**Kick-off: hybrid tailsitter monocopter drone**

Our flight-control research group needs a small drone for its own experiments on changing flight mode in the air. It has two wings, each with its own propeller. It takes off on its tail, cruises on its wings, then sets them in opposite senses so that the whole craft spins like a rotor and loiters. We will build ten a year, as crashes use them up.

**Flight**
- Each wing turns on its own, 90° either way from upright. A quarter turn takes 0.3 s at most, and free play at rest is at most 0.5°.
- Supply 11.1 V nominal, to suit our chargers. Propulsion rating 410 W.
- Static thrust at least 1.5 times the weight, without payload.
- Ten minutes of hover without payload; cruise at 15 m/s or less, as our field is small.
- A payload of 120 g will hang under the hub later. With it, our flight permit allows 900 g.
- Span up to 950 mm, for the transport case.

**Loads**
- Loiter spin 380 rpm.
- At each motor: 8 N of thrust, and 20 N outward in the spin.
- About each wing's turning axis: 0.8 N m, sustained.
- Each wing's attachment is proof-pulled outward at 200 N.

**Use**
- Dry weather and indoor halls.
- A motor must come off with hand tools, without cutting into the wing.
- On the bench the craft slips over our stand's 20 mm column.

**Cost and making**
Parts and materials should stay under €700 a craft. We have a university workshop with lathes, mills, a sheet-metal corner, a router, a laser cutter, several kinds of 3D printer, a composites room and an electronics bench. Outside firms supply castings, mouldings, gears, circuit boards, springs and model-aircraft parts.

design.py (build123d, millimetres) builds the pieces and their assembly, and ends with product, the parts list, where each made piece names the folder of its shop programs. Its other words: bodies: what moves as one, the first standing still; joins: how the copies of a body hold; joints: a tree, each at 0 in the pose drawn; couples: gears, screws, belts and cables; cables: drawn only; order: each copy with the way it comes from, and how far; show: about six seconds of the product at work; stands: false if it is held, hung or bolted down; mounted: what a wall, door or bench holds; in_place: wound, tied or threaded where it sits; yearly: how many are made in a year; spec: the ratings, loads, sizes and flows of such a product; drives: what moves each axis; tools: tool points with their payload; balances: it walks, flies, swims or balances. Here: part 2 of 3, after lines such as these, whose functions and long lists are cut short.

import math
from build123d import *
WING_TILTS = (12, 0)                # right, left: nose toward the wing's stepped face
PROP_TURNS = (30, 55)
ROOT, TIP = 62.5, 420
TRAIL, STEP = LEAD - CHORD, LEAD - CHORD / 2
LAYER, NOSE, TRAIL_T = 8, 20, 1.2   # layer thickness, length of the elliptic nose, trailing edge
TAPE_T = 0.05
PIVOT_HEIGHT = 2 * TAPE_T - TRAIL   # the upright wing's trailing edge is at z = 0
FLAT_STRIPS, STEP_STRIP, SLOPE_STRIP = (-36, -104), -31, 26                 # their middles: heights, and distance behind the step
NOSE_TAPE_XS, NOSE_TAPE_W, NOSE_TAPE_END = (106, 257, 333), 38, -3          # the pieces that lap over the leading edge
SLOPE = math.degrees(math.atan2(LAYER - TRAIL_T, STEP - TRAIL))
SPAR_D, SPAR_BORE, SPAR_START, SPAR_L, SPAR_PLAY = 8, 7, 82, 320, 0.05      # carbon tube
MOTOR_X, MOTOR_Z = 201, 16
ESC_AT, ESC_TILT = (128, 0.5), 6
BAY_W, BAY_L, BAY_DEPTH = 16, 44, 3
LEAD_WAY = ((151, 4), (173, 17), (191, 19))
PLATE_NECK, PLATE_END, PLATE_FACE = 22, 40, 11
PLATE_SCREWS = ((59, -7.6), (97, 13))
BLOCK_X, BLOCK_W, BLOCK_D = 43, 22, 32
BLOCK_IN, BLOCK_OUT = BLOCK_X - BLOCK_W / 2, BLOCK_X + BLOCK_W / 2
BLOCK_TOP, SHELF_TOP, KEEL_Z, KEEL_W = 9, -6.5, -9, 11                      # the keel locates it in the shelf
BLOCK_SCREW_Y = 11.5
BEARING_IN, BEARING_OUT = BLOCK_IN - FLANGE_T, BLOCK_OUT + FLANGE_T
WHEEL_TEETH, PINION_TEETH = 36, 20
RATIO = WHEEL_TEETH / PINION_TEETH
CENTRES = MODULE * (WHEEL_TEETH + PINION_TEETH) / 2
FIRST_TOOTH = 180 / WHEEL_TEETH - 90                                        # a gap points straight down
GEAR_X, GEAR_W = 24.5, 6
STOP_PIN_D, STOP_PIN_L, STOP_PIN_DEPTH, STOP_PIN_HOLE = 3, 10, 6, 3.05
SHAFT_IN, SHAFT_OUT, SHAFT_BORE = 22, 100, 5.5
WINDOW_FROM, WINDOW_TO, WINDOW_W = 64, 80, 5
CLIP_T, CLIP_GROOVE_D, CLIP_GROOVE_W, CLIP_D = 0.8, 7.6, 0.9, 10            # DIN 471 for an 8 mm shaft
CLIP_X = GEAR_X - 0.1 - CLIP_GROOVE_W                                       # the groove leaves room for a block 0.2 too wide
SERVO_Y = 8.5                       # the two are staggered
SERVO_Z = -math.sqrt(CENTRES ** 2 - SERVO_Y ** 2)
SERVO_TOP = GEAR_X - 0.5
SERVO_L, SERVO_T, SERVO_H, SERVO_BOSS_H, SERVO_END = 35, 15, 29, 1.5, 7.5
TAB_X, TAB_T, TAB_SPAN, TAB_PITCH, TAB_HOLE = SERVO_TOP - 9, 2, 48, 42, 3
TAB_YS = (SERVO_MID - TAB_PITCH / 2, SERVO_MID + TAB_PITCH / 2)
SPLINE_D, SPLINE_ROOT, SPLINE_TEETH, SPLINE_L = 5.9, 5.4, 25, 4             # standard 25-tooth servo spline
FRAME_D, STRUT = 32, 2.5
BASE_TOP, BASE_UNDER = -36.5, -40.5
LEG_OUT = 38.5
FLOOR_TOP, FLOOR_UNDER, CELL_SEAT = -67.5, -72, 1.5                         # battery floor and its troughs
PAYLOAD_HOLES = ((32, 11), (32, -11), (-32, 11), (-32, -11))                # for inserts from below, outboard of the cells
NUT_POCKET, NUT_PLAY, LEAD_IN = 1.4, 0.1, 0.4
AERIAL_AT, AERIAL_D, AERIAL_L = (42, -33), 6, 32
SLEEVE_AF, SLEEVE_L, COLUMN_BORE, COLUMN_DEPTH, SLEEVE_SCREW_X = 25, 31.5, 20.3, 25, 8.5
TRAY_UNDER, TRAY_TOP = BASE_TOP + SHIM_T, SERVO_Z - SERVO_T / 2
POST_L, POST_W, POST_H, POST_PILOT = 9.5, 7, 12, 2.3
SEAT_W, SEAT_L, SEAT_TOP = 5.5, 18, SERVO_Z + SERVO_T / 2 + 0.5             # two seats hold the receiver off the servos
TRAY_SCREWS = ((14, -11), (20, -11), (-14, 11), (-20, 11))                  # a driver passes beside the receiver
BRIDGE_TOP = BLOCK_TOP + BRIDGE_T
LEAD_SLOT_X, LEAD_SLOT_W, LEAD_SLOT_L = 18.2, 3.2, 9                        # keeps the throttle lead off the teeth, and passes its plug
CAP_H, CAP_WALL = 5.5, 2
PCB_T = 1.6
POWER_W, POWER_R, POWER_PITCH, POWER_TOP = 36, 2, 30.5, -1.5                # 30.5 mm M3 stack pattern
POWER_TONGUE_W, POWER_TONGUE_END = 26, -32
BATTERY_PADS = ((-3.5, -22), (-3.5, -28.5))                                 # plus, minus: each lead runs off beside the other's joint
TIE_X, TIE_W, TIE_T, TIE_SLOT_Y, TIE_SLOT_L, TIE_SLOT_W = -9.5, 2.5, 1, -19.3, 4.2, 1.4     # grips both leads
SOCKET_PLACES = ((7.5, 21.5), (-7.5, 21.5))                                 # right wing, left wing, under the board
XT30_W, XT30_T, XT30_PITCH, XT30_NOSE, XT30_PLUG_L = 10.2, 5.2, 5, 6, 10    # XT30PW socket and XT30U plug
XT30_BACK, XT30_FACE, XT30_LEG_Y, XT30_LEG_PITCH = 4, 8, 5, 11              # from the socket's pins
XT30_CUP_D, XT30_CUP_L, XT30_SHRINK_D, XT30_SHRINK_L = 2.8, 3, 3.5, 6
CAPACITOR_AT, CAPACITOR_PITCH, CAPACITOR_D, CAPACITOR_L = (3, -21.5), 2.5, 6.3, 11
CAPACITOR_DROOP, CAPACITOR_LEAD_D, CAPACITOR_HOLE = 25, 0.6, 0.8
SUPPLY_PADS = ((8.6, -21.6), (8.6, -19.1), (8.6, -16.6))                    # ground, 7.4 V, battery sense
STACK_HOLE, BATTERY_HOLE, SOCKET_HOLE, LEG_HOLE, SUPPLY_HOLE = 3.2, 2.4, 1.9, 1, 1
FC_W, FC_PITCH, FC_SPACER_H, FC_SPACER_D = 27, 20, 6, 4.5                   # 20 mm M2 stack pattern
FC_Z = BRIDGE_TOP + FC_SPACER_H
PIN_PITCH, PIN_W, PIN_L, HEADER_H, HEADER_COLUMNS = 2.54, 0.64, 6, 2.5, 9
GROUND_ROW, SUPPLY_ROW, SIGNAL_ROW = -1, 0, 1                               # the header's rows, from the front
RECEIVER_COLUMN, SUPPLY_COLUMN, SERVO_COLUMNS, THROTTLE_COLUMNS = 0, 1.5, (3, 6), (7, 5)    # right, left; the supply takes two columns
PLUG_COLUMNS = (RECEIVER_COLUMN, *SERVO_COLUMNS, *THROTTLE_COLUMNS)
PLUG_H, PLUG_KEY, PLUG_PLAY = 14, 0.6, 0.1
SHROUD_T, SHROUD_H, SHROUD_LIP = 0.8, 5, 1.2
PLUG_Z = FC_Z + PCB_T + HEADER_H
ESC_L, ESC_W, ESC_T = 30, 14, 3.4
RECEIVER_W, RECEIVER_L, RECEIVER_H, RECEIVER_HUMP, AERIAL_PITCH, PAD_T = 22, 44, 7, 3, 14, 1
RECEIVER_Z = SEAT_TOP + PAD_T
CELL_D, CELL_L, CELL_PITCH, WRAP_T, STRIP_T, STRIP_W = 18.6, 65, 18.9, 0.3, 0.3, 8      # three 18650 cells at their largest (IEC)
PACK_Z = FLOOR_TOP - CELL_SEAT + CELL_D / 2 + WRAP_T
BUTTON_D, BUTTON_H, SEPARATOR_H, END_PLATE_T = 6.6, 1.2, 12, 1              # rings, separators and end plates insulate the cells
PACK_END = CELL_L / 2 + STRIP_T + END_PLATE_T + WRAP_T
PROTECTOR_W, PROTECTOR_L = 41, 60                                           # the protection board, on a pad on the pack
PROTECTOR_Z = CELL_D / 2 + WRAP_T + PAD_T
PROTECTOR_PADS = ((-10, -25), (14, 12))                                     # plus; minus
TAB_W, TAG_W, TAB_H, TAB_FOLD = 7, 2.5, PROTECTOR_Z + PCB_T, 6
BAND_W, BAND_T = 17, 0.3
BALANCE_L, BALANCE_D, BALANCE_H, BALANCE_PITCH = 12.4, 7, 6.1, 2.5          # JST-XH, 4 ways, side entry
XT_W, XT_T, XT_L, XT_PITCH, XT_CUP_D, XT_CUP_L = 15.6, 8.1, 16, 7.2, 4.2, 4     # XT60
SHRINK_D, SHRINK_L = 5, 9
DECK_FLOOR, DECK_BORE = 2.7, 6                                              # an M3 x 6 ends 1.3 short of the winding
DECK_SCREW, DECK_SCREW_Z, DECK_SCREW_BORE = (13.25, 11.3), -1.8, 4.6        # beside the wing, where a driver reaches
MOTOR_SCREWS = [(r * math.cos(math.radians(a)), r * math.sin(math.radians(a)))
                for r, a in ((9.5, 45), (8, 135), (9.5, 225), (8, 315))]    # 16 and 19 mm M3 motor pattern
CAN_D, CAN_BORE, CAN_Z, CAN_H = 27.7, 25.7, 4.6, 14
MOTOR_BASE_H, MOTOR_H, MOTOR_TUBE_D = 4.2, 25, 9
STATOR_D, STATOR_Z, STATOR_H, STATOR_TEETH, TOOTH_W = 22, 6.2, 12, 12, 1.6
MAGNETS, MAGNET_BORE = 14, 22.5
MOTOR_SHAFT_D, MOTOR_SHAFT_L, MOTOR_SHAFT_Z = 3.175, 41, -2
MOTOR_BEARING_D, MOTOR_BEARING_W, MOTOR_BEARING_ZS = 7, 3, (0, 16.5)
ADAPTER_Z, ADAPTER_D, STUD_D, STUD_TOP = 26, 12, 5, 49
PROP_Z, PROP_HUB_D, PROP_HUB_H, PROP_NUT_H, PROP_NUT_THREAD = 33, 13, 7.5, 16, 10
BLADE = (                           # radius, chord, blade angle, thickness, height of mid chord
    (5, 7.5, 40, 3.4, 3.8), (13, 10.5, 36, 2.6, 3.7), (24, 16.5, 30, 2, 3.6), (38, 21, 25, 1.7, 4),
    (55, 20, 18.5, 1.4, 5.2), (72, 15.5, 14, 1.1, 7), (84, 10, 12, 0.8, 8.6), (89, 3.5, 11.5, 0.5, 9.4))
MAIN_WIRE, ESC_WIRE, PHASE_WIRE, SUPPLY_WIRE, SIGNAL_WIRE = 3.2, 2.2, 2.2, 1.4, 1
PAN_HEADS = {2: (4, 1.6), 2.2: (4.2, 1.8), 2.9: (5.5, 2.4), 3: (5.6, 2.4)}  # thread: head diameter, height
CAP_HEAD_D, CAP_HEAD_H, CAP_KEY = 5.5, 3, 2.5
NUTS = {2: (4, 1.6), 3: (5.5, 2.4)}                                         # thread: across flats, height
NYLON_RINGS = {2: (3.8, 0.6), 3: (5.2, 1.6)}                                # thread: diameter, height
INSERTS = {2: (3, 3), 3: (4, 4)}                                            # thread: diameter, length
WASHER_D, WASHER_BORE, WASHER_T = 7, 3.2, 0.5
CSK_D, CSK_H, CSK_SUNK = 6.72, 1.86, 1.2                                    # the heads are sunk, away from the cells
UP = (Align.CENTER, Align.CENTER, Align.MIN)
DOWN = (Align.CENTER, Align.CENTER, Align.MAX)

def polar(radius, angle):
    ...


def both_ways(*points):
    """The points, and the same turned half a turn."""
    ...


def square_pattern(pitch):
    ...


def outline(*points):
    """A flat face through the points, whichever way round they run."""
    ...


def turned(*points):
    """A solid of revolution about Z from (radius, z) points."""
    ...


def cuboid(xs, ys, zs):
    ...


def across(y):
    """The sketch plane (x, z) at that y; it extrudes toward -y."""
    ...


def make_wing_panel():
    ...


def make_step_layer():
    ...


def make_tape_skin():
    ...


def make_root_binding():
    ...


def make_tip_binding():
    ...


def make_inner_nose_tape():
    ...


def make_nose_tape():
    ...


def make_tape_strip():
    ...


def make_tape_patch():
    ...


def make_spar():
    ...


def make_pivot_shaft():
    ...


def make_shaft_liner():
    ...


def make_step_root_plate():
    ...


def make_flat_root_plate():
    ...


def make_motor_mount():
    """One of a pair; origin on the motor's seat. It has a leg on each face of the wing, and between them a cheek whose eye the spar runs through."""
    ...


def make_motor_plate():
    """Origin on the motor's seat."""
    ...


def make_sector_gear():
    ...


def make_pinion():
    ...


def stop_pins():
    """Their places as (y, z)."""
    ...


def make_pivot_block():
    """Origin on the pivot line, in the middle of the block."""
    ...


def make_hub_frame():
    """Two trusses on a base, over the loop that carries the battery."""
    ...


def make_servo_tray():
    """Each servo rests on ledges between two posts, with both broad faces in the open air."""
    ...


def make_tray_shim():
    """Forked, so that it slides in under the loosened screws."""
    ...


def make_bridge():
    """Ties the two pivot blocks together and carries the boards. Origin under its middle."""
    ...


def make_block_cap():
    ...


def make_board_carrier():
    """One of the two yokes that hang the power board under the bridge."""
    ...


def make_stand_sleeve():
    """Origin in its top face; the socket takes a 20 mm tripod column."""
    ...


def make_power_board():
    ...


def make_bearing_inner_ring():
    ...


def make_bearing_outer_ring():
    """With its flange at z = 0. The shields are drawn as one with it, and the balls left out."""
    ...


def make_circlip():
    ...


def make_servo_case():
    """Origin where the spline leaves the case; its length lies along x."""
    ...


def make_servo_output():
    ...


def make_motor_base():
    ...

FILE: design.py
def make_motor_stator():
    with BuildPart() as stator:
        with BuildSketch(Plane.XY.offset(STATOR_Z)):
            Circle(STATOR_D / 2)
            Circle(STATOR_D / 2 - 0.8, mode=Mode.SUBTRACT)
            with PolarLocations(STATOR_D / 2, STATOR_TEETH, 180 / STATOR_TEETH):
                Rectangle(3, 1.4, mode=Mode.SUBTRACT)
            with PolarLocations(STATOR_D / 2 - 0.4, STATOR_TEETH):
                Rectangle(5.5, TOOTH_W, align=(Align.MAX, Align.CENTER))
            Circle(MOTOR_TUBE_D / 2 + 1.3)
            Circle(MOTOR_TUBE_D / 2, mode=Mode.SUBTRACT)
        extrude(amount=STATOR_H)
    return stator.part


def make_motor_winding():
    """Twelve coils round the stator's teeth, linked underneath."""
    start, end, build = 6.4, 9.9, 0.8
    with BuildPart() as winding:
        for k in range(STATOR_TEETH):
            with BuildSketch(Plane.YZ.rotated((0, 0, k * 360 / STATOR_TEETH)).offset(start)):
                with Locations((0, STATOR_Z + STATOR_H / 2)):
                    RectangleRounded(TOOTH_W + 2 * build, STATOR_H + 3 * build, build)
                    Rectangle(TOOTH_W, STATOR_H, mode=Mode.SUBTRACT)
            extrude(amount=end - start)
        add(turned((start + 0.6, STATOR_Z - 1.6), (start + 2, STATOR_Z - 1.6), (start + 2, STATOR_Z - 0.6), (start + 0.6, STATOR_Z - 0.6)))
    return winding.part


def make_motor_bearing():
    with BuildPart() as bearing:
        Cylinder(MOTOR_BEARING_D / 2, MOTOR_BEARING_W, align=UP)
        Hole(MOTOR_SHAFT_D / 2 + 0.02)
    return bearing.part


def make_motor_can():
    with BuildPart() as can:
        with Locations((0, 0, CAN_Z)):
            Cylinder(CAN_D / 2, CAN_H, align=UP)
        Hole(CAN_BORE / 2)
    return can.part


def make_motor_magnets():
    """Fourteen magnets on their bed of glue."""
    with BuildPart() as magnets:
        with BuildSketch(Plane.XY.offset(STATOR_Z)):
            Circle(CAN_BORE / 2)
            Circle(MAGNET_BORE / 2, mode=Mode.SUBTRACT)
            with PolarLocations(CAN_BORE / 2 - 0.3, MAGNETS):
                Rectangle(2, 1.2, align=(Align.MAX, Align.CENTER), mode=Mode.SUBTRACT)
        extrude(amount=STATOR_H)
    return magnets.part


def make_motor_cap():
    rim, bore, seat = CAN_Z + CAN_H, MOTOR_SHAFT_D / 2, MOTOR_BEARING_ZS[1] + MOTOR_BEARING_W
    with BuildPart() as cap:
        add(turned((bore, seat), (2.4, seat), (2.4, seat + 1), (10.5, seat + 0.7), (CAN_BORE / 2 - 1, rim), (CAN_D / 2, rim), (CAN_D / 2, rim + 0.8),
                   (10.5, rim + 3.2), (4.5, rim + 4), (4, MOTOR_H), (bore, MOTOR_H)))
        with PolarLocations(8, 4, 45):                                      # cooling holes
            Hole(2.3)
    return cap.part


def make_motor_shaft():
    """With the clip under the lower bearing."""
    with BuildPart() as shaft:
        with Locations((0, 0, MOTOR_SHAFT_Z)):
            Cylinder(MOTOR_SHAFT_D / 2, MOTOR_SHAFT_L, align=UP)
        Cylinder(2.6, 0.5, align=DOWN)
    return shaft.part


def make_collet():
    bore, bottom = MOTOR_SHAFT_D / 2, MOTOR_SHAFT_Z + MOTOR_SHAFT_L
    with BuildPart() as collet:
        add(turned((bore, ADAPTER_Z), (3.6, ADAPTER_Z), (STUD_D / 2, PROP_Z - 0.5), (STUD_D / 2, STUD_TOP), (0, STUD_TOP), (0, bottom), (bore, bottom)))
        with Locations((0, 0, ADAPTER_Z)):
            Box(0.5, ADAPTER_D, PROP_Z - ADAPTER_Z + 2, align=UP, mode=Mode.SUBTRACT)
    return collet.part


def make_collet_cone():
    with BuildPart() as cone:
        add(turned((3.6, ADAPTER_Z), (ADAPTER_D / 2 - 0.8, ADAPTER_Z), (ADAPTER_D / 2 - 0.8, PROP_Z - 1.5), (ADAPTER_D / 2, PROP_Z - 1.2),
                   (ADAPTER_D / 2, PROP_Z), (STUD_D / 2, PROP_Z), (STUD_D / 2, PROP_Z - 0.5)))
    return cone.part


def make_propeller_nut():
    foot, shoulder = PROP_HUB_D / 2, 2
    with BuildPart() as nut:
        with BuildSketch(Plane.XZ):
            with BuildLine():
                Polyline((0, PROP_NUT_H), (0, 0), (foot, 0), (foot, shoulder))
                Spline((foot, shoulder), (5.4, 8), (3.8, 13.5), (2.4, 15.5), (0, PROP_NUT_H), tangents=((-0.1, 1), (-1, 0)))
            make_face()
        revolve(axis=Axis.Z)
        Cylinder(STUD_D / 2, PROP_NUT_THREAD, align=UP, mode=Mode.SUBTRACT)
        with Locations(Pos(0, 0, 12.3) * Rot(0, 90, 0)):                     # for the tommy bar
            Hole(1)
    return nut.part


def make_ccw_propeller():
    """Turns anticlockwise, seen from the front."""
    top = [(0.5, 0), (0.42, 0.42), (0.2, 0.72), (-0.15, 0.62), (-0.5, 0.1)]
    under = [(-0.5, -0.1), (-0.15, -0.12), (0.2, -0.26), (0.42, -0.24), (0.5, 0)]
    sections = []
    for radius, chord, angle, thickness, height in BLADE:
        place = Plane.YZ.offset(radius) * Pos(0, height) * Rot(0, 0, angle)
        back, face = [[(u * chord, v * thickness) for u, v in side] for side in (top, under)]
        sections.append(place * Wire([Edge.make_spline(back), Edge.make_line(back[-1], face[0]), Edge.make_spline(face)]))
    blade = Solid.make_loft(sections)
    with BuildPart() as propeller:
        Cylinder(PROP_HUB_D / 2, PROP_HUB_H, align=UP)
        with PolarLocations(0, 2):
            add(blade)
        Hole(STUD_D / 2 + 0.02)
    return propeller.part


# ---------------------------------------------------------------- bought: electrics

def make_speed_controller():
    with BuildPart() as esc:
        Box(ESC_L, ESC_W, ESC_T - 1, align=UP)
        with Locations((4.5, 0, ESC_T - 1)):                                # six power transistors
            with GridLocations(7, 4.5, 2, 3):
                Box(6, 4, 1, align=UP)
        with Locations(*[(x, y, ESC_T - 1) for x, ys in ((ESC_L / 2 - 1.8, (-4.5, 0, 4.5)), (1.8 - ESC_L / 2, (-5, -0.5))) for y in ys]):
            Cone(1.6, 0.9, 0.7, align=UP)                                   # the leads' solder joints
    return esc.part


def make_esc_capacitors():
    with BuildPart() as bank:
        with Locations((-6.5, 0, ESC_T - 1)):
            Box(7.5, ESC_W - 1.5, 0.2, align=UP)
            with GridLocations(1.9, 3.2, 4, 4):
                Box(1.3, 2.4, 1.3, align=UP)
    return bank.part


def header_x(column):
    return (column - (HEADER_COLUMNS - 1) / 2) * PIN_PITCH


def make_flight_controller():
    with BuildPart() as controller:
        with BuildSketch():
            RectangleRounded(FC_W, FC_W, 3.5)
        extrude(amount=PCB_T)
        with Locations(*square_pattern(FC_PITCH)):
            Hole(1.1)
        Box(10, 10, 1.4, align=DOWN)                                        # processor
        with Locations((0, FC_W / 2 - 3.5, 0)):                             # USB-C socket
            Box(9, 7.4, 3.2, align=DOWN)
        with Locations((0, 0, PCB_T)):
            with Locations((-3.5, -9), (3.5, -9), (0, 9)):                  # gyro, compass, barometer
                Box(3, 3, 1, align=UP)
            Box(HEADER_COLUMNS * PIN_PITCH, 3 * PIN_PITCH, HEADER_H, align=UP)
            with GridLocations(PIN_PITCH, PIN_PITCH, HEADER_COLUMNS, 3):
                Box(PIN_W, PIN_W, HEADER_H + PIN_L, align=UP)
        # The shroud: a lip in front, and behind a wall whose ribs fill the plugs' chamfers. The supply's plug fits only where a rib is left out.
        width, depth = HEADER_COLUMNS * PIN_PITCH + PLUG_PLAY, 3 * PIN_PITCH + 2 * PLUG_PLAY
        with BuildSketch(Plane.XY.offset(PCB_T)):
            Rectangle(width + 2 * SHROUD_T, depth + 2 * SHROUD_T)
        extrude(amount=HEADER_H)
        with BuildSketch(Plane.XY.offset(PCB_T + HEADER_H)):
            Rectangle(width + 2 * SHROUD_T, depth + 2 * SHROUD_T)
            Rectangle(width, depth, mode=Mode.SUBTRACT)
            with Locations(*[(header_x(k - 0.5), depth / 2) for k in range(HEADER_COLUMNS + 1) if k - 0.5 != SUPPLY_COLUMN]):
                RegularPolygon(PLUG_KEY, 4)
        extrude(amount=SHROUD_H)
        with Locations((0, 0, PCB_T + HEADER_H + SHROUD_LIP)):
            add(cuboid((-width, width), (-depth / 2, -depth), (0, SHROUD_H)), mode=Mode.SUBTRACT)
    return controller.part


def header_plug(columns):
    """Three rows at 2.54 mm. The two chamfers on the signal's side key it in the header's shroud."""
    with BuildPart() as plug:
        Box(columns * PIN_PITCH - PLUG_PLAY, 3 * PIN_PITCH, PLUG_H, align=UP)
        chamfer(plug.edges().filter_by(Axis.Z).group_by(Axis.Y)[-1], PLUG_KEY)
        with GridLocations(PIN_PITCH, PIN_PITCH, columns, 3):
            Box(PIN_W - 0.04, PIN_W - 0.04, PIN_L + 0.5, align=UP, mode=Mode.SUBTRACT)
    return plug.part


def make_signal_plug():
    return header_plug(1)


def make_supply_plug():
    """Each wire ends on both contacts of its row."""
    return header_plug(2)


def make_controller_spacer():
    with BuildPart() as spacer:
        Cylinder(FC_SPACER_D / 2, FC_SPACER_H, align=UP)
        Hole(1.1)
    return spacer.part


def make_receiver():
    with BuildPart() as receiver:
        with BuildSketch(Plane.YZ):
            end = RECEIVER_L / 2
            add(outline((-end, 0), (end, 0), (end, RECEIVER_H + RECEIVER_HUMP), (4, RECEIVER_H + RECEIVER_HUMP), (0, RECEIVER_H), (-end, RECEIVER_H)))
        extrude(amount=RECEIVER_W / 2, both=True)
        fillet(receiver.edges().filter_by(Axis.Z), 1.5)
        with BuildSketch(across(-end)):                                     # grommets of the aerials
            with Locations((-AERIAL_PITCH / 2, 2.5), (AERIAL_PITCH / 2, 2.5)):
                Circle(1.6)
        extrude(amount=2)
    return receiver.part


def make_foam_pad():
    with BuildPart() as pad:
        Box(SEAT_W, SEAT_L, PAD_T, align=UP)
    return pad.part


def make_aerial():
    with BuildPart() as aerial:
        Cylinder(AERIAL_D / 2 - 0.02, AERIAL_L)
        fillet(aerial.edges().filter_by(GeomType.CIRCLE), 1)
    return aerial.part


def make_capacitor():
    """Origin between its leads, on the underside of the board; they are bent so that it lies forward."""
    knee = Vector(0, 0, -2.6)
    way = Vector(0, *polar(1, 180 + CAPACITOR_DROOP))
    with BuildPart() as capacitor:
        with Locations(Plane(knee + way * 2.5, x_dir=(1, 0, 0), z_dir=way)):
            Cylinder(CAPACITOR_D / 2, CAPACITOR_L, align=UP)
        fillet(capacitor.edges().filter_by(GeomType.CIRCLE), 0.6)
        for side in (-1, 1):
            shift = Vector(side * CAPACITOR_PITCH / 2, 0, 0)
            with BuildLine() as lead:
                FilletPolyline(shift + (0, 0, PCB_T + 0.8), shift + knee, shift + knee + way * 3, radius=1)
            with BuildSketch(Plane(shift + (0, 0, PCB_T + 0.8))):
                Circle(CAPACITOR_LEAD_D / 2)
            sweep(path=lead.wire())
    return capacitor.part


def make_cell():
    with BuildPart() as cell:
        r, button, shoulder = CELL_D / 2, BUTTON_D / 2, CELL_L - BUTTON_H
        add(turned((0, 0), (r - 0.4, 0), (r, 0.5), (r, shoulder - 0.5), (r - 0.4, shoulder), (button, shoulder), (button, CELL_L), (0, CELL_L)))
    return cell.part


def make_cell_ring():
    """Fills the step between the positive button and the rim of the can, under the strip."""
    with BuildPart() as ring:
        Cylinder(CELL_D / 2, BUTTON_H, align=UP)
        Hole(BUTTON_D / 2 + 0.2)
    return ring.part


def make_cell_separator():
    with BuildPart() as separator:
        Box(CELL_PITCH - CELL_D, CELL_L, SEPARATOR_H)
    return separator.part


def folded_tab(width, way):
    """A strip that rises from the end of a cell and is folded on to the protection board."""
    upright = cuboid((-width / 2, width / 2), (-STRIP_T / 2, STRIP_T / 2), (-STRIP_W / 2, TAB_H + STRIP_T))
    return upright + cuboid((-width / 2, width / 2), (0, way * TAB_FOLD), (TAB_H, TAB_H + STRIP_T))


def make_cell_link():
    with BuildPart() as link:
        Box(CELL_PITCH + STRIP_W, STRIP_T, STRIP_W)
        with Locations((CELL_PITCH / 2, 0, 0)):                             # by this tag the board watches each cell
            add(folded_tab(TAG_W, -1))
    return link.part


def make_cell_tab():
    with BuildPart() as tab:
        add(folded_tab(TAB_W, 1))
    return tab.part


def make_pack_pad():
    with BuildPart() as pad:
        Box(PROTECTOR_W, PROTECTOR_L, PAD_T, align=DOWN)
    return pad.part


def make_protection_board():
    """With the black tape that covers it."""
    with BuildPart() as board:
        Box(PROTECTOR_W, PROTECTOR_L, PCB_T, align=UP)
        with Locations((-5, 2, PCB_T)):                                     # ten cut-off transistors
            with GridLocations(11, 7.5, 2, 5):
                Box(9.5, 6.5, 1.8, align=UP)
    return board.part


def pack_section(grow):
    with BuildSketch() as section:
        with GridLocations(CELL_PITCH, 1, 3, 1):
            Circle(CELL_D / 2 + grow)
        Rectangle(2 * CELL_PITCH, CELL_D + 2 * grow - 3.6)
    return section.sketch


def make_pack_end_plate():
    with BuildPart() as plate:
        extrude(pack_section(0), amount=END_PLATE_T)
    return plate.part


PACK_TABS = both_ways((-CELL_PITCH, -(CELL_L + STRIP_T) / 2))      # plus, minus


def make_pack_wrap():
    with BuildPart() as wrap:
        extrude(across(0) * pack_section(WRAP_T), amount=PACK_END, both=True)
        extrude(across(0) * pack_section(0), amount=PACK_END - WRAP_T, both=True, mode=Mode.SUBTRACT)
        with Locations(*PACK_TABS):
            Box(TAB_W, STRIP_T, TAB_H, align=UP, mode=Mode.SUBTRACT)
        with Locations(*[(0, y) for _, y in PACK_TABS]):
            Box(TAG_W, STRIP_T, TAB_H, align=UP, mode=Mode.SUBTRACT)
    return wrap.part


def make_balance_socket():
    """JST-XH, four ways in one row. It lies along the protection board's edge, with its mouth to +X."""
    wall, floor = 0.8, 1.8
    with BuildPart() as socket:
        Box(BALANCE_D, BALANCE_L, BALANCE_H, align=UP)
        with Locations(Plane.YZ.offset(floor - BALANCE_D / 2) * Pos(0, BALANCE_H / 2)):
            Box(BALANCE_L - 2 * wall, BALANCE_H - 2 * wall, BALANCE_D, align=UP, mode=Mode.SUBTRACT)
            with GridLocations(BALANCE_PITCH, 1, 4, 1):
                Box(PIN_W, PIN_W, BALANCE_D - floor - 1, align=UP)
        with Locations((floor + wall, 0, BALANCE_H)):                       # slots for the plug's keys
            with GridLocations(1, 3 * BALANCE_PITCH, 1, 2):
                Box(BALANCE_D, 1.5, wall, align=DOWN, mode=Mode.SUBTRACT)
        with Locations(across(wall - BALANCE_L / 2) * Pos(0, BALANCE_H / 2 - wall)):       # window in its end
            Box(1.6, 1.6, wall, align=UP, mode=Mode.SUBTRACT)
    return socket.part


def make_battery_tape():
    """Two turns round the legs of the frame and the ends of the pack, drawn as one band."""
    corners = [(LEG_OUT, FRAME_D / 2), (CELL_PITCH + CELL_D / 2 + WRAP_T, PACK_END)]
    half = corners + [(-x, y) for x, y in corners[::-1]]
    with BuildPart() as band:
        with BuildSketch():
            add(outline(*both_ways(*half)))
            offset(amount=BAND_T)
            add(outline(*both_ways(*half)), mode=Mode.SUBTRACT)
        extrude(amount=BAND_W)
    return band.part


def xt_section(width, thickness, inset=0.0):
    """The outline of an XT plug, keyed by two chamfers on the minus side."""
    w, t, corner = width / 2 - inset, thickness / 2 - inset, 0.3 * thickness - inset / 2
    return outline((-w, -t), (w - corner, -t), (w, corner - t), (w, t - corner), (w - corner, t), (-w, t))


def make_male_plug():
    with BuildPart() as plug:
        extrude(xt_section(XT_W, XT_T), amount=XT_L)
        extrude(Pos(0, 0, XT_L / 2) * xt_section(XT_W, XT_T, 0.8), amount=XT_L / 2, mode=Mode.SUBTRACT)
        with GridLocations(XT_PITCH, 1, 2, 1):
            Cylinder(1.75, XT_L - 1, align=UP)
            Cylinder(XT_CUP_D / 2, XT_CUP_L, align=DOWN)
        with Locations((0, XT_T / 2, 4), (0, -XT_T / 2, 4)):                # finger grips
            Box(9, 1, 5, mode=Mode.SUBTRACT)
    return plug.part


def make_female_plug():
    with BuildPart() as plug:
        extrude(xt_section(XT_W, XT_T), amount=XT_L / 2)
        extrude(xt_section(XT_W, XT_T, 0.9), amount=XT_L - 0.3)
        with GridLocations(XT_PITCH, 1, 2, 1):
            Cylinder(XT_CUP_D / 2, XT_CUP_L, align=DOWN)
        with Locations((0, 0, XT_L)):
            with GridLocations(XT_PITCH, 1, 2, 1):
                Hole(1.75, XT_L / 2)
        with Locations((0, XT_T / 2, 4), (0, -XT_T / 2, 4)):                # finger grips
            Box(9, 1, 5, mode=Mode.SUBTRACT)
    return plug.part


def make_wing_socket():
    """Origin on the board's underside, between the pins; its nose points to +Y."""
    axis = -XT30_T / 2
    with BuildPart() as socket:
        extrude(across(XT30_BACK) * Pos(0, axis) * xt_section(XT30_W, XT30_T), amount=XT30_FACE - XT30_BACK, dir=(0, 1, 0))
        extrude(across(XT30_FACE) * Pos(0, axis) * xt_section(XT30_W, XT30_T, 0.7), amount=XT30_NOSE, dir=(0, 1, 0))
        for side in (-1, 1):
            x = side * XT30_PITCH / 2
            with Locations(across(XT30_FACE + XT30_NOSE) * Pos(x, axis)):
                Cylinder(1, XT30_NOSE, align=UP, mode=Mode.SUBTRACT)
            with BuildLine() as pin:
                FilletPolyline((x, 0, PCB_T + 0.8), (x, 0, axis), (x, XT30_BACK + 1, axis), radius=1.2)
            with BuildSketch(Plane((x, 0, PCB_T + 0.8))):
                Circle(SOCKET_HOLE / 2 - 0.1)
            sweep(path=pin.wire())
            with Locations((side * XT30_LEG_PITCH / 2, XT30_LEG_Y, 0)):     # mounting leg
                Box(1.4, 2, XT30_T / 2, align=DOWN)
                Cylinder(LEG_HOLE / 2 - 0.1, PCB_T + 0.8, align=UP)
    return socket.part


def make_wing_plug():
    with BuildPart() as plug:
        extrude(xt_section(XT30_W, XT30_T), amount=XT30_PLUG_L)
        extrude(Pos(0, 0, XT30_PLUG_L - XT30_NOSE) * xt_section(XT30_W, XT30_T, 0.6), amount=XT30_NOSE, mode=Mode.SUBTRACT)
        with GridLocations(XT30_PITCH, 1, 2, 1):
            Cylinder(1.02, XT30_PLUG_L - 1, align=UP)
            Cylinder(XT30_CUP_D / 2, XT30_CUP_L, align=DOWN)
    return plug.part


def shrink_sleeve(diameter, length, cup_d, cup_l, lead):
    with BuildPart() as sleeve:
        cup, wire = cup_d / 2, lead / 2 + 0.1
        add(turned((cup, 0), (diameter / 2, 0), (diameter / 2, -cup_l - 1), (wire + 0.4, -length), (wire, -length), (cup, -cup_l - 1)))
    return sleeve.part


def make_shrink_sleeve():
    return shrink_sleeve(SHRINK_D, SHRINK_L, XT_CUP_D, XT_CUP_L, MAIN_WIRE)


def make_wing_lead_sleeve():
    return shrink_sleeve(XT30_SHRINK_D, XT30_SHRINK_L, XT30_CUP_D, XT30_CUP_L, ESC_WIRE)


def make_cable_tie():
    """Origin on the board's underside. Through the slot and round the tongue, it draws the plus lead up and the minus lead down on to the board."""
    (_, plus), (_, minus), r, back = *BATTERY_PADS, MAIN_WIRE / 2, TIE_SLOT_Y - TIE_SLOT_W / 2
    loop = outline((back, PCB_T), (back, -1.5 * r), (plus + r / 2, -2 * r), (plus - r / 2, -2 * r), (POWER_TONGUE_END, 0), (POWER_TONGUE_END, PCB_T),
                   (minus - 0.6 * r, PCB_T + 2 * r), (minus + r / 2, PCB_T + 2 * r))
    with BuildPart() as tie:
        with BuildSketch(Plane.YZ):
            add(loop)
            offset(amount=TIE_T)
            add(loop, mode=Mode.SUBTRACT)
        extrude(amount=TIE_W / 2, both=True)
        with Locations((0, (plus + minus) / 2 + 1, PCB_T + 2 * r - 1)):     # its head
            Box(TIE_W + 2, 4, 3, align=UP)
    return tie.part


# ---------------------------------------------------------------- bought: fasteners

def pan_screw(thread, length):
    head, height = PAN_HEADS[thread]
    with BuildPart() as screw:
        Cylinder(head / 2, height, align=UP)
        fillet(screw.edges().sort_by(Axis.Z)[-1], height / 2)
        Cylinder(thread / 2, length, align=DOWN)
        with Locations((0, 0, height)):
            for turn in (0, 90):
                Box(head / 2, thread / 4, height / 2, rotation=(0, 0, turn), align=DOWN, mode=Mode.SUBTRACT)
    return screw.part


def cap_screw(length):
    with BuildPart() as screw:
        Cylinder(CAP_HEAD_D / 2, CAP_HEAD_H, align=UP)
        chamfer(screw.edges().sort_by(Axis.Z)[-1], 0.25)
        Cylinder(1.5, length, align=DOWN)
        with BuildSketch(Plane.XY.offset(CAP_HEAD_H)):
            RegularPolygon(CAP_KEY / 2, 6, major_radius=False)
        extrude(amount=-CAP_HEAD_H / 2, mode=Mode.SUBTRACT)
    return screw.part


def make_stop_pin():
    with BuildPart() as pin:
        Cylinder(STOP_PIN_D / 2, STOP_PIN_L, align=UP)
        chamfer(pin.edges().filter_by(GeomType.CIRCLE), 0.3)
    return pin.part


def hex_nut(thread):
    flats, height = NUTS[thread]
    with BuildPart() as nut:
        with BuildSketch():
            RegularPolygon(flats / 2, 6, major_radius=False)
            Circle(thread / 2, mode=Mode.SUBTRACT)
        extrude(amount=height)
    return nut.part


def lock_nut(thread):
    ring, height = NYLON_RINGS[thread]
    with BuildPart() as nut:
        add(hex_nut(thread))
        Cylinder(ring / 2, NUTS[thread][1] + height, align=UP)
        Hole(thread / 2)
    return nut.part


def make_washer():
    with BuildPart() as washer:
        Cylinder(WASHER_D / 2, WASHER_T, align=UP)
        Hole(WASHER_BORE / 2)
    return washer.part


def make_sleeve_screw():
    with BuildPart() as screw:
        add(turned((0, 0), (CSK_D / 2, 0), (1.5, -CSK_H), (1.5, -8), (0, -8)))
        with BuildSketch():
            RegularPolygon(1, 6, major_radius=False)
        extrude(amount=-1.3, mode=Mode.SUBTRACT)
    return screw.part


def threaded_insert(thread):
    diameter, length = INSERTS[thread]
    with BuildPart() as insert:
        Cylinder(diameter / 2, length, align=DOWN)
        Hole(thread / 2)
    return insert.part


# ---------------------------------------------------------------- places

ALONG_X, FLIP = Plane.YZ.location, Rot(180, 0, 0)
HUB = Pos(0, 0, PIVOT_HEIGHT)
SIDES = [HUB, HUB * Rot(0, 0, 180)]
WINGS = [side * Rot(tilt, 0, 0) for side, tilt in zip(SIDES, WING_TILTS)]
MOTORS = [wing * Pos(MOTOR_X, 0, MOTOR_Z) for wing in WINGS]
ROTORS = [motor * Rot(0, 0, turn) for motor, turn in zip(MOTORS, PROP_TURNS)]
MID_SPAN, SECOND_LAYER = (ROOT + TIP) / 2, 1.5 * TAPE_T
STRIPS = [*[Pos(MID_SPAN, LAYER + SECOND_LAYER, z) for z in FLAT_STRIPS], Pos(MID_SPAN, -LAYER - SECOND_LAYER, STEP_STRIP),
          Pos(MID_SPAN, 0, STEP) * Rot(SLOPE, 0, 0) * Pos(0, -SECOND_LAYER, -SLOPE_STRIP)]
ESCS = [wing * across(BAY_DEPTH - LAYER).location * Pos(ESC_AT) * Rot(0, 0, ESC_TILT) for wing in WINGS]
SERVOS = [side * Pos(SERVO_TOP, SERVO_Y, SERVO_Z) * ALONG_X for side in SIDES]
MESH = math.degrees(math.atan2(SERVO_Z, SERVO_Y))
OUTPUTS = [servo * Rot(0, 0, MESH + 180 + 180 / PINION_TEETH - RATIO * (tilt + FIRST_TOOTH - MESH)) for servo, tilt in zip(SERVOS, WING_TILTS)]
BEARINGS = (Pos(BEARING_IN, 0, 0) * ALONG_X, Pos(BEARING_OUT, 0, 0) * ALONG_X * FLIP)
BLOCK_SCREWS = [side * Pos(BLOCK_X, y, 0) for side in SIDES for y in (-BLOCK_SCREW_Y, BLOCK_SCREW_Y)]
PACK = HUB * Pos(0, 0, PACK_Z)
CELLS = [PACK * Pos(k * CELL_PITCH, 0, 0) * Rot(90 if k else -90, 0, 0) * Pos(0, 0, -CELL_L / 2) for k in (-1, 0, 1)]
WING_SOCKETS = [HUB * Pos(x, y, POWER_TOP - PCB_T) for x, y in SOCKET_PLACES]
WING_PLUGS = [socket * across(XT30_FACE + XT30_PLUG_L).location * Pos(0, -XT30_T / 2) for socket in WING_SOCKETS]
MALE_PLUG = HUB * Plane((-5, -49, -31.5), x_dir=(0.62, 0, 0.78), z_dir=(0.78, 0, -0.62)).location
FEMALE_PLUG = HUB * Plane((49, -48, -69), x_dir=(0.64, -0.64, 0.43), z_dir=(-0.57, -0.77, -0.3)).location

if __name__ == "__main__":
    m2_nut, m3_nut, m3_insert, washer = lock_nut(2), lock_nut(3), threaded_insert(3), make_washer()
    copies = lambda piece, places: [place * piece for place in places]
    each = lambda places, *offsets: [place * step for place in places for step in offsets]
    at_height = lambda points, z: [HUB * Pos(x, y, z) for x, y in points]
    assembly = Compound(children=[
        HUB * make_hub_frame(),  # Hub frame-1
        HUB * Pos(0, 0, FLOOR_UNDER) * make_stand_sleeve(),  # Stand sleeve-1
        *copies(m3_insert, at_height(both_ways((SLEEVE_SCREW_X, 0)), FLOOR_UNDER)),  # Insert
        *copies(make_sleeve_screw(), at_height(both_ways((SLEEVE_SCREW_X, 0)), FLOOR_TOP - CSK_SUNK)),  # Sleeve screw
        HUB * make_servo_tray(),  # Servo tray-1
        *copies(make_tray_shim(), each(SIDES, Pos(0, 0, BASE_TOP))),  # Tray shim
        *copies(pan_screw(2, 6), at_height(TRAY_SCREWS, TRAY_TOP)),  # Tray screw
        *copies(threaded_insert(2), at_height(TRAY_SCREWS, BASE_TOP)),  # Tray insert
        *copies(m3_insert, at_height(PAYLOAD_HOLES, FLOOR_UNDER + INSERTS[3][1])),  # Payload insert
        *copies(make_servo_case(), SERVOS),  # Servo case
        *copies(make_servo_output(), OUTPUTS),  # Servo output
        *copies(pan_screw(2.9, 9.5), each(SIDES, *[Pos(TAB_X + TAB_T, y, SERVO_Z) * ALONG_X for y in TAB_YS])),  # Servo screw
        *copies(make_pinion(), each(OUTPUTS, Pos(0, 0, GEAR_X - SERVO_TOP))),  # Pinion
        *copies(washer, each(OUTPUTS, Pos(0, 0, SPLINE_L))),  # Pinion washer
        *copies(pan_screw(3, 6), each(OUTPUTS, Pos(0, 0, SPLINE_L + WASHER_T))),  # Pinion screw
        *copies(make_pivot_block(), each(SIDES, Pos(BLOCK_X, 0, 0))),  # Pivot block
        *copies(make_stop_pin(), each(SIDES, *[Pos(BLOCK_IN + STOP_PIN_DEPTH - STOP_PIN_L, y, z) * ALONG_X for y, z in stop_pins()])),  # Stop pin
        *copies(make_bearing_outer_ring(), each(SIDES, *BEARINGS)),  # Bearing outer ring
        *copies(make_bearing_inner_ring(), each(WINGS, *BEARINGS)),  # Bearing inner ring
        HUB * Pos(0, 0, BLOCK_TOP) * make_bridge(),  # Bridge-1
        *copies(make_block_cap(), each(SIDES, Pos(BLOCK_X, 0, BRIDGE_TOP))),  # Block cap
        *copies(cap_screw(35), each(BLOCK_SCREWS, Pos(0, 0, BRIDGE_TOP + CAP_H))),  # Block screw
        *copies(m3_insert, each(BLOCK_SCREWS, Pos(0, 0, SHELF_TOP))),  # Block insert
        *copies(make_board_carrier(), each(SIDES, Pos(0, -POWER_PITCH / 2, POWER_TOP))),  # Board carrier
        HUB * Pos(0, 0, POWER_TOP - PCB_T) * make_power_board(),  # Power board-1
        HUB * Pos(*CAPACITOR_AT, POWER_TOP - PCB_T) * make_capacitor(),  # Capacitor-1

        HUB * Pos(TIE_X, 0, POWER_TOP - PCB_T) * make_cable_tie(),  # Cable tie-1
        *copies(make_wing_socket(), WING_SOCKETS),  # Wing socket
        *copies(make_wing_plug(), WING_PLUGS),  # Wing plug
        *copies(make_wing_lead_sleeve(), each(WING_PLUGS, Pos(-XT30_PITCH / 2, 0, 0), Pos(XT30_PITCH / 2, 0, 0))),  # Wing lead sleeve
        *copies(pan_screw(3, 20), at_height(square_pattern(POWER_PITCH), BRIDGE_TOP)),  # Board screw
        *copies(m3_nut, each(at_height(square_pattern(POWER_PITCH), POWER_TOP - PCB_T), FLIP)),  # Board nut
        HUB * Pos(0, 0, FC_Z) * make_flight_controller(),  # Flight controller-1
        *copies(make_controller_spacer(), at_height(square_pattern(FC_PITCH), BRIDGE_TOP)),  # Controller spacer
        *copies(pan_screw(2, 12), at_height(square_pattern(FC_PITCH), FC_Z + PCB_T)),  # Controller screw
        *copies(m2_nut, each(at_height(square_pattern(FC_PITCH), BLOCK_TOP + NUT_POCKET), FLIP)),  # Controller nut
        *copies(make_signal_plug(), at_height([(header_x(k), 0) for k in PLUG_COLUMNS], PLUG_Z)),  # Signal plug
        HUB * Pos(header_x(SUPPLY_COLUMN), 0, PLUG_Z) * make_supply_plug(),  # Supply plug-1
        *copies(make_foam_pad(), each(SIDES, Pos(TAB_X - POST_L + SEAT_W / 2, -SEAT_L / 2, SEAT_TOP))),  # Foam pad
        HUB * Pos(0, 0, RECEIVER_Z) * make_receiver(),  # Receiver-1
        *copies(make_aerial(), each(SIDES, across(0).location * Pos(AERIAL_AT))),  # Aerial
        PACK * make_pack_wrap(),  # Pack wrap-1
        *copies(make_cell(), CELLS),  # Cell
        *copies(make_cell_ring(), each(CELLS, Pos(0, 0, CELL_L - BUTTON_H))),  # Cell ring
        *copies(make_cell_separator(), [PACK * Pos(side * CELL_PITCH / 2, 0, 0) for side in (-1, 1)]),  # Cell separator
        *copies(make_pack_end_plate(), each(SIDES, across(-CELL_L / 2 - STRIP_T).location * Pos(0, PACK_Z))),  # Pack end plate
        *copies(make_cell_link(), [PACK * Pos(x / 2, -y, 0) * Rot(0, 0, 180 * (x > 0)) for x, y in PACK_TABS]),  # Cell link
        *copies(make_cell_tab(), [PACK * Pos(x, y, 0) * Rot(0, 0, 180 * (x > 0)) for x, y in PACK_TABS]),  # Cell tab
        PACK * Pos(0, 0, PROTECTOR_Z) * make_pack_pad(),  # Pack pad-1
        PACK * Pos(0, 0, PROTECTOR_Z) * make_protection_board(),  # Protection board-1
        PACK * Pos(CELL_PITCH / 2, (BALANCE_L - PROTECTOR_L) / 2, TAB_H) * make_balance_socket(),  # Balance socket-1
        HUB * Pos(0, 0, FLOOR_TOP - 0.5) * make_battery_tape(),  # Battery tape-1
        MALE_PLUG * make_male_plug(),  # Male plug-1
        FEMALE_PLUG * make_female_plug(),  # Female plug-1
        *copies(make_shrink_sleeve(), each([MALE_PLUG, FEMALE_PLUG], Pos(-XT_PITCH / 2, 0, 0), Pos(XT_PITCH / 2, 0, 0))),  # Shrink sleeve
        *copies(make_pivot_shaft(), WINGS),  # Pivot shaft
        *copies(make_shaft_liner(), WINGS),  # Shaft liner
        *copies(make_sector_gear(), each(WINGS, Pos(GEAR_X, 0, 0) * ALONG_X)),  # Sector gear
        *copies(make_circlip(), each(WINGS, Pos(CLIP_X + CLIP_GROOVE_W - CLIP_T, 0, 0) * ALONG_X)),  # Circlip
        *copies(make_spar(), each(WINGS, Pos(SPAR_START, 0, 0))),  # Spar
        *copies(make_wing_panel(), WINGS),  # Wing panel
        *copies(make_step_layer(), WINGS),  # Step layer
        *copies(make_tape_skin(), WINGS),  # Tape skin
        *copies(make_tape_strip(), each(WINGS, *STRIPS)),  # Tape strip
        *copies(make_root_binding(), WINGS),  # Root binding
        *copies(make_tip_binding(), WINGS),  # Tip binding
        *copies(make_inner_nose_tape(), WINGS),  # Inner nose tape
        *copies(make_nose_tape(), each(WINGS, *[Pos(x - NOSE_TAPE_XS[1], 0, 0) for x in NOSE_TAPE_XS[1:]])),  # Nose tape
        WINGS[0] * make_tape_patch(),  # Tape patch-1
        *copies(make_step_root_plate(), WINGS),  # Step root plate
        *copies(make_flat_root_plate(), WINGS),  # Flat root plate
        *copies(pan_screw(3, 30), each(WINGS, *[across(-PLATE_FACE - WASHER_T).location * Pos(at) for at in PLATE_SCREWS])),  # Root screw
        *copies(washer, each(WINGS, *[across(y).location * Pos(at) for y in (-PLATE_FACE, PLATE_FACE + WASHER_T) for at in PLATE_SCREWS])),  # Root washer
        *copies(m3_nut, each(WINGS, *[across(PLATE_FACE + WASHER_T).location * Pos(at) * FLIP for at in PLATE_SCREWS])),  # Root nut
        *copies(make_speed_controller(), ESCS),  # Speed controller
        *copies(make_esc_capacitors(), ESCS),  # Capacitor bank
        *copies(make_motor_mount(), each(MOTORS, Rot(0, 0, 0), Rot(0, 0, 180))),  # Motor mount
        *copies(make_motor_plate(), MOTORS),  # Motor plate
        *copies(pan_screw(2.2, 9.5), each(MOTORS, *[Pos(x, y, DECK_SCREW_Z) for x, y in both_ways(DECK_SCREW, (DECK_SCREW[0], -DECK_SCREW[1]))])),  # Plate screw
        *copies(pan_screw(3, 6), each(MOTORS, *[Pos(x, y, -DECK_FLOOR) * FLIP for x, y in MOTOR_SCREWS])),  # Motor screw
        *copies(make_motor_base(), MOTORS),  # Motor base
        *copies(make_motor_stator(), MOTORS),  # Motor stator
        *copies(make_motor_winding(), MOTORS),  # Motor winding
        *copies(make_motor_bearing(), each(MOTORS, *[Pos(0, 0, z) for z in MOTOR_BEARING_ZS])),  # Motor bearing
        *copies(make_motor_shaft(), ROTORS),  # Motor shaft
        *copies(make_motor_can(), ROTORS),  # Motor can
        *copies(make_motor_magnets(), ROTORS),  # Motor magnets
        *copies(make_motor_cap(), ROTORS),  # Motor cap
        *copies(make_collet(), ROTORS),  # Collet
        *copies(make_collet_cone(), ROTORS),  # Collet cone
        *copies(make_ccw_propeller(), each(ROTORS, Pos(0, 0, PROP_Z))),  # CCW propeller
        *copies(make_propeller_nut(), each(ROTORS, Pos(0, 0, PROP_Z + PROP_HUB_H))),  # Propeller nut
    ])


# ---------------------------------------------------------------- the product

HANDS = ("right", "left")
ADAPTED = (("Collet-1", "Collet cone-1", "CCW propeller-1", "Propeller nut-1"),     # each nut tightens as its propeller runs
           ("Collet-2", "Collet cone-2", "CCW propeller-2", "Propeller nut-2"))
GREY, WHITE, CLEAR, BLACK = "#b4b7c2 plastic", "#e4e6ee plastic", "#b9bab4 plastic", "#1c1c1f plastic"
GOLD, FOAM, TAN = "#d08a26 paint", "#ece4cf plastic", "#c09a4c plastic"
RED, DARK, YELLOW, ORANGE, BROWN, PINK = "#c8303c rubber", "black rubber", "#d8c020 rubber", "#d86a28 rubber", "#5a3428 rubber", "#c84868 rubber"
GREEN, BLUE, PALE = "#1d7060 rubber", "#232c80 rubber", "#d2d4dc rubber"
MOTOR = "brushless outrunner motor 2212, 1400 rpm/V, 11.1 V, 205 W"
SERVO = "digital brushless mini servo 35 x 15 x 29, aluminium case, 7.4 V, 2 N m, 0.08 s per 60 deg, current limit, magnetic encoder, 355 deg travel"
PROTECTION = "3S lithium-ion protection board 41 x 60, 40 A continuous, trips at 60 A after 0.2 s and at once on a short, with thermistor and fuse"
BEARING = "flanged ball bearing MF148ZZ 8 x 14 x 4"
PACKING_TAPE = "self-adhesive brown packing tape"
ESC = "brushless speed controller 30 A, 2-4S, 30 x 14"
MOTOR_FIXED = ("Motor base", "Motor stator", "Motor winding")
MOTOR_MOVING = ("Motor shaft", "Motor can", "Motor magnets", "Motor cap")


def spot(place, *point):
    return [round(v, 3) for v in (place * Pos(*point)).position]


def way(place, *direction):
    return [round(v, 5) for v in (place * Pos(*direction)).position - place.position]


def named(name, count, k=0):
    """The names of the k-th set of count copies."""
    return [f"{name}-{k * count + n}" for n in range(1, count + 1)]


def of_side(k, *names):
    return [f"{name}-{k + 1}" for name in names]


def made(folder, finish, material="PETG"):
    return {"folder": folder, "material": material, "finish": finish}


def bought(name, finish, material, grams, **more):
    return {"bought": name, "finish": finish, "material": material, "grams": grams, **more}


def thread(male, d, pitch, start, end):
    return {"male": male, "d": d, "pitch": pitch, "from": list(start), "to": list(end)}


def wire(diameter, finish, *runs):
    """A run is (body, place, points). A point is (x, y, z), or with its direction six numbers; the others follow their neighbours."""
    stations = [(body, Vector(spot(place, *p[:3])), Vector(way(place, *p[3:])) if p[3:] else None) for body, place, points in runs for p in points]
    through = []
    for k, (body, at, heading) in enumerate(stations):
        if heading is None:
            heading = (at - stations[k - 1][1]).normalized() + (stations[k + 1][1] - at).normalized()
        through.append([body, list(at), [round(v, 4) for v in heading.normalized()]])
    return {"d": diameter, "finish": finish, "through": through}


def plug_way(column, row, heading):
    return header_x(column), row * PIN_PITCH, PLUG_Z + PLUG_H, 0, 0, heading


def bundle(size, finishes, starts, points, ends):
    """The stations of wires that run side by side along the points, and twist evenly from their starts to their ends."""
    middle = lambda row: (Vector(row[0][:3]) + Vector(row[-1][:3])) / 2
    spine = [middle(starts), *[Vector(p) for p in points], middle(ends)]
    headings = [((c - b).normalized() + (b - a).normalized()).normalized() for a, b, c in zip(spine, spine[1:], spine[2:])] + [Vector(ends[0][3:])]
    sides = [Vector(starts[-1][:3]) - spine[0]]
    for heading in headings:
        sides.append((sides[-1] - heading * sides[-1].dot(heading)).normalized())
    last = Vector(ends[-1][:3]) - spine[-1]
    twist = math.degrees(math.atan2(sides[-1].cross(last).dot(headings[-1]), sides[-1].dot(last)))
    steps = [sides[k].rotate(Axis((0, 0, 0), heading), twist * k / len(headings)) * 1.1 * size for k, heading in enumerate(headings, 1)]
    return [(finish, [start, *[(*(at + step * (n - (len(starts) - 1) / 2)), *heading) for at, step, heading in zip(spine[1:-1], steps, headings)], end])
            for n, (finish, start, end) in enumerate(zip(finishes, starts, ends))]


def ribbon(finishes, starts, points, column, size=SIGNAL_WIRE):
    """Ground, supply and signal, to a plug on the flight controller."""
    ends = [plug_way(column, row, -1) for row in (GROUND_ROW, SUPPLY_ROW, SIGNAL_ROW)]
    return [wire(size, finish, ("hub", HUB, stations)) for finish, stations in bundle(size, finishes, starts, points, ends)]


def through_shaft(k, y, z):
    """A wire's place in the bore, which turns a quarter turn between the shaft's mouth and its window."""
    stations = ((GEAR_X, 0), ((SHAFT_IN + ROOT) / 2, 45), (WINDOW_FROM, 90))
    return [(f"{HANDS[k]} wing" if turn else "hub", (WINGS[k] if turn else SIDES[k]) * Rot(turn, 0, 0), [(x, y, z, 1, 0, 0)]) for x, turn in stations]


def wing_wires(k):
    body, wing, esc, wires, s = f"{HANDS[k]} wing", WINGS[k], ESCS[k], [], (1, -1)[k]
    # The power leads hang in a loop behind the hub, and reach the shaft through the rear carrier's window
    x, y = SOCKET_PLACES[k][0], SOCKET_PLACES[k][1] + XT30_FACE + XT30_PLUG_L
    z, low, apart = POWER_TOP - PCB_T - XT30_T / 2, -0.4, (1.15, -1.15)
    loop = [(x, y + 16, z + 9), (x, y + 9, z + 19.5), (x, 36, 12), (x, 25, 6), (s * 8, 13, 5.4), (s * 11.5, 4.5, 3.8)]
    leads = bundle(ESC_WIRE, (RED, DARK), [(x + side * XT30_PITCH / 2, y + XT30_SHRINK_L, z, 0, 1, 0) for side in (-1, 1)], loop,
                   [(s * (SHAFT_IN - 0.5), s * n, low, s, 0, 0) for n in apart])
    for (finish, stations), side, n, landing in zip(leads, (-1, 1), apart, (-0.5, -5)):
        wires.append(wire(ESC_WIRE, finish, ("hub", HUB, [(x + side * XT30_PITCH / 2, y + XT30_CUP_L, z, 0, 1, 0), *stations]), *through_shaft(k, n, low),
                          (body, wing, [(WINDOW_TO - 2, -6.3, n, 1, 0, 0), (SHAFT_OUT, -6.3, n, 1, 0, 0)]), (body, esc, [(-ESC_L / 2, landing, 1.3, 1, 0, 0)])))
    # Throttle: green on the signal row, blue on the ground row. Both go down through the bridge's slot, inboard of the sector's sweep.
    arches = (([(11.5, 2, 41.5), (19, 1.5, 41), (25.5, 1, 33), (23.5, 0.8, 24.5)],
               [(11, -2, 40.5), (18, -1.5, 39.8), (24, -1, 32.5), (22.5, -0.8, 24.8)]),
              ([(1.5, -2, 43), (10.5, -1.2, 45.3), (19.5, 1, 39), (22, 1, 28)],
               [(1.3, 2.2, 42), (9, 1, 43.5), (16.5, -1, 38), (19, -1, 27)]))[k]
    for finish, row, n, arch, landing in zip((GREEN, BLUE), (SIGNAL_ROW, GROUND_ROW), (0.55, -0.55), arches, (4, 2.9)):
        slot = [(LEAD_SLOT_X, n, BRIDGE_TOP, 0, 0, -1), (LEAD_SLOT_X, n, 5.4, 0, 0, -1), (SHAFT_IN, n, 1.7, 1, 0, 0)]
        wires.append(wire(SIGNAL_WIRE, finish, ("hub", HUB, [plug_way(THROTTLE_COLUMNS[k], row, 1)]), ("hub", SIDES[k], arch + slot), *through_shaft(k, n, 1.7),
                          (body, wing, [(WINDOW_TO - 4, -8.3, n, 1, 0, 0), (SHAFT_OUT - 10, -8.4, landing - 1.5), (SHAFT_OUT, -7.8, landing, 1, 0, 0)]),
                          (body, esc, [(-ESC_L / 2, landing + 1, 1.5, 1, 0, 0)])))
    for finish, n in ((YELLOW, 1), (RED, 0), (DARK, -1)):
        (x0, z0), (x1, z1), _ = LEAD_WAY
        wires.append(wire(PHASE_WIRE, finish, (body, esc, [(ESC_L / 2, 4.5 * n, 1.4, 1, 0, 0)]),
                          (body, wing, [(x0 + 2 - n, -6.4, z0 + 1 + 2.6 * n), (x1 - 4.5 - n, -6.7, z1 - 2.5 + 2.2 * n), (x1 + 4, -3 + 1.3 * n, z1 + 0.8 + 1.9 * n),
                                        (MOTOR_X - CAN_D / 2 + 1, 2.3 * n, MOTOR_Z + 2, 1, 0, 0), (MOTOR_X - CAN_D / 2 + 4.5, 2.3 * n, MOTOR_Z + 2, 1, 0, 0)])))
    return wires


def into_plug(plug, side):
    return "hub", plug, [(side * XT_PITCH / 2, 0, -SHRINK_L - 1, 0, 0, 1), (side * XT_PITCH / 2, 0, -XT_CUP_L, 0, 0, 1)]


def hub_wires():
    under, pad_z, case_end = POWER_TOP - PCB_T, PACK_Z + TAB_H + MAIN_WIRE / 2, SERVO_H - SERVO_TOP
    return [
        wire(MAIN_WIRE, RED, ("hub", HUB, [*[(x, BATTERY_PADS[0][1], under - MAIN_WIRE / 2, -1, 0, 0) for x in (BATTERY_PADS[0][0], TIE_X - TIE_W / 2)],
                                           (-21.5, -28, -6.5), (-23.5, -40, -11.5)]), into_plug(MALE_PLUG, -1)),
        wire(MAIN_WIRE, DARK, ("hub", HUB, [*[(x, BATTERY_PADS[1][1], POWER_TOP + MAIN_WIRE / 2, -1, 0, 0) for x in (BATTERY_PADS[1][0], TIE_X - TIE_W / 2)],
                                            (-19.5, -33.5, -2), (-19.5, -44.5, -11)]), into_plug(MALE_PLUG, 1)),
        wire(MAIN_WIRE, RED, ("hub", HUB, [(*PROTECTOR_PADS[0], pad_z, 1, -1, 0.2), (-1, -32, -43.5), (9, -34, -41), (27, -31, -40.5), (44, -25, -49), (53.5, -28.5, -60)]),
             into_plug(FEMALE_PLUG, -1)),
        wire(MAIN_WIRE, DARK, ("hub", HUB, [(*PROTECTOR_PADS[1], pad_z, 0.4, -1, 0.03), (20, -1, -45.3), (26, -13, -43.5), (35, -21.5, -41.5), (49, -26, -46.5), (58.5, -32.5, -57)]),
             into_plug(FEMALE_PLUG, 1)),
        *ribbon((DARK, ORANGE, BROWN), [(x, y, under, 0, 0, -1) for x, y in SUPPLY_PADS],
                [(15, -21, -9), (23, -23.5, -1.5), (17.5, -27, 8.5), (12.5, -23.5, 23.5), (4, -19.5, 38.5), (-1.5, -8.5, 47)], SUPPLY_COLUMN, SUPPLY_WIRE),
        *ribbon((BROWN, PINK, YELLOW), [(case_end, -30, SERVO_Z + 4 - n, 1, 0, 0) for n in (-1, 0, 1)],
                [(11, -31, -20), (13.5, -34, -13), (11.5, -35.5, -5), (5, -33.5, 3), (-2, -27.5, 8), (-0.5, -23, 17), (0.5, -14.5, 30.5), (3.5, -8.5, 42.5)], SERVO_COLUMNS[1]),
        *ribbon((BROWN, PINK, ORANGE), [(-case_end, 30, SERVO_Z + 4 + n, -1, 0, 0) for n in (-1, 0, 1)],
                [(-12, 30, -20), (-18.5, 28, -11), (-19, 25.5, 3), (-16.5, 23.5, 18), (-10.5, 14, 33), (-4.5, 6, 41)], SERVO_COLUMNS[0]),
        *ribbon((DARK, YELLOW, PINK), [(n - 5, -17, RECEIVER_Z + RECEIVER_H + SIGNAL_WIRE / 2, 0, -1, 0) for n in (-1, 0, 1)],
                [(-5, -28, -9), (-5, -34.5, -4), (-6, -33, 5), (-9.5, -25, 16.5), (-10, -16, 34), (-10, -6.5, 41.5)], RECEIVER_COLUMN),
        *[wire(SIGNAL_WIRE, PALE, ("hub", HUB, [(s * AERIAL_PITCH / 2, -RECEIVER_L / 2 - 2, RECEIVER_Z + 2.5, 0, -1, 0), (s * 12, -29.5, -15.7), (s * 24, -30, -18.5),
                                                (s * 34, -27, -26), (s * 40.5, -22.5, -32.3), (s * AERIAL_AT[0], -AERIAL_L / 2, AERIAL_AT[1], 0, 1, 0)])) for s in (1, -1)]]


def put(copies, place, direction, travel):
    return {"put": copies, "from": way(place, *direction), "travel": travel}


def servo_steps(k):
    out = lambda copies, travel: put(copies, SIDES[k], (1, 0, 0), travel)
    return [put(of_side(k, "Servo case", "Servo output"), HUB, (0, 0, 1), 30), out(named("Servo screw", 2, k), 25),
            out(of_side(k, "Pinion"), 20), out(of_side(k, "Pinion washer"), 15), out(of_side(k, "Pinion screw"), 15)]


def wing_steps(k):
    hand, wing = HANDS[k], WINGS[k]
    one = lambda name, direction, travel: put(of_side(k, name), wing, direction, travel)
    bearing = lambda n, side: put([f"Bearing outer ring-{2 * k + n}", f"Bearing inner ring-{2 * k + n}"], wing, (side, 0, 0), 15)
    return [
        # The pivot is pressed together on the bench, and no force passes through the balls: each bearing goes into the block by its outer
        # ring, and while the shaft is pressed into the outer bearing a tube backs its inner ring through the block's open end.
        # The leads are drawn through the liner from its mouth, so that their plugs stay on the hub's side.
        {"group": f"{hand} pivot", "steps": [
            {"put": of_side(k, "Pivot block")}, put(named("Stop pin", 2, k), wing, (-1, 0, 0), 12),
            bearing(2, 1), one("Pivot shaft", (1, 0, 0), 40), bearing(1, -1),
            one("Sector gear", (-1, 0, 0), 15), one("Circlip", (-1, 0, 0), 8), one("Shaft liner", (-1, 0, 0), 50), one("Spar", (1, 0, 0), 30)]},
        {"group": f"{hand} motor", "steps": [
            {"put": of_side(k, "Motor plate")},
            put(of_side(k, *MOTOR_FIXED, *MOTOR_MOVING) + named("Motor bearing", 2, k), wing, (0, 0, 1), 15),
            put(named("Motor screw", 4, k), wing, (0, 0, -1), 30)]},
        {"group": f"{hand} wing", "steps": [
            {"put": of_side(k, "Wing panel")}, one("Step layer", (0, -1, 0), 20),
            {"put": of_side(k, "Tape skin"), "in_place": "wound"},
            put(named("Tape strip", 4, k)[:2], wing, (0, 1, 0), 15), put(named("Tape strip", 4, k)[2:], wing, (0, -1, 0), 15),
            {"put": of_side(k, "Root binding", "Tip binding", "Inner nose tape") + named("Nose tape", 2, k), "in_place": "wound"},
            *([] if k else [one("Tape patch", (0, -1, 0), 15)]),
            put(named("Motor mount", 2, k), wing, (0, 0, 1), 50),
            put([f"@{hand} pivot"], wing, (-1, 0, 0), SPAR_START + SPAR_L - ROOT + 10),     # the spar runs through both eyes
            put([f"@{hand} motor"], wing, (0, 0, 1), 40), put(named("Plate screw", 4, k), wing, (0, 0, 1), 45),
            put(of_side(k, "Speed controller", "Capacitor bank"), wing, (0, -1, 0), 15),
            one("Flat root plate", (0, 1, 0), 20), one("Step root plate", (0, -1, 0), 20),
            put(named("Root washer", 4, k)[:2], wing, (0, -1, 0), 10), put(named("Root screw", 2, k), wing, (0, -1, 0), 35),
            put(named("Root washer", 4, k)[2:], wing, (0, 1, 0), 10), put(named("Root nut", 2, k), wing, (0, 1, 0), 10)]},
        put([f"@{hand} wing"], SIDES[k], (0, -SERVO_Y / CENTRES, -SERVO_Z / CENTRES), 45)]


def propeller_steps(k):
    return [put([copy], WINGS[k], (0, 0, 1), 30) for copy in ADAPTED[k]]
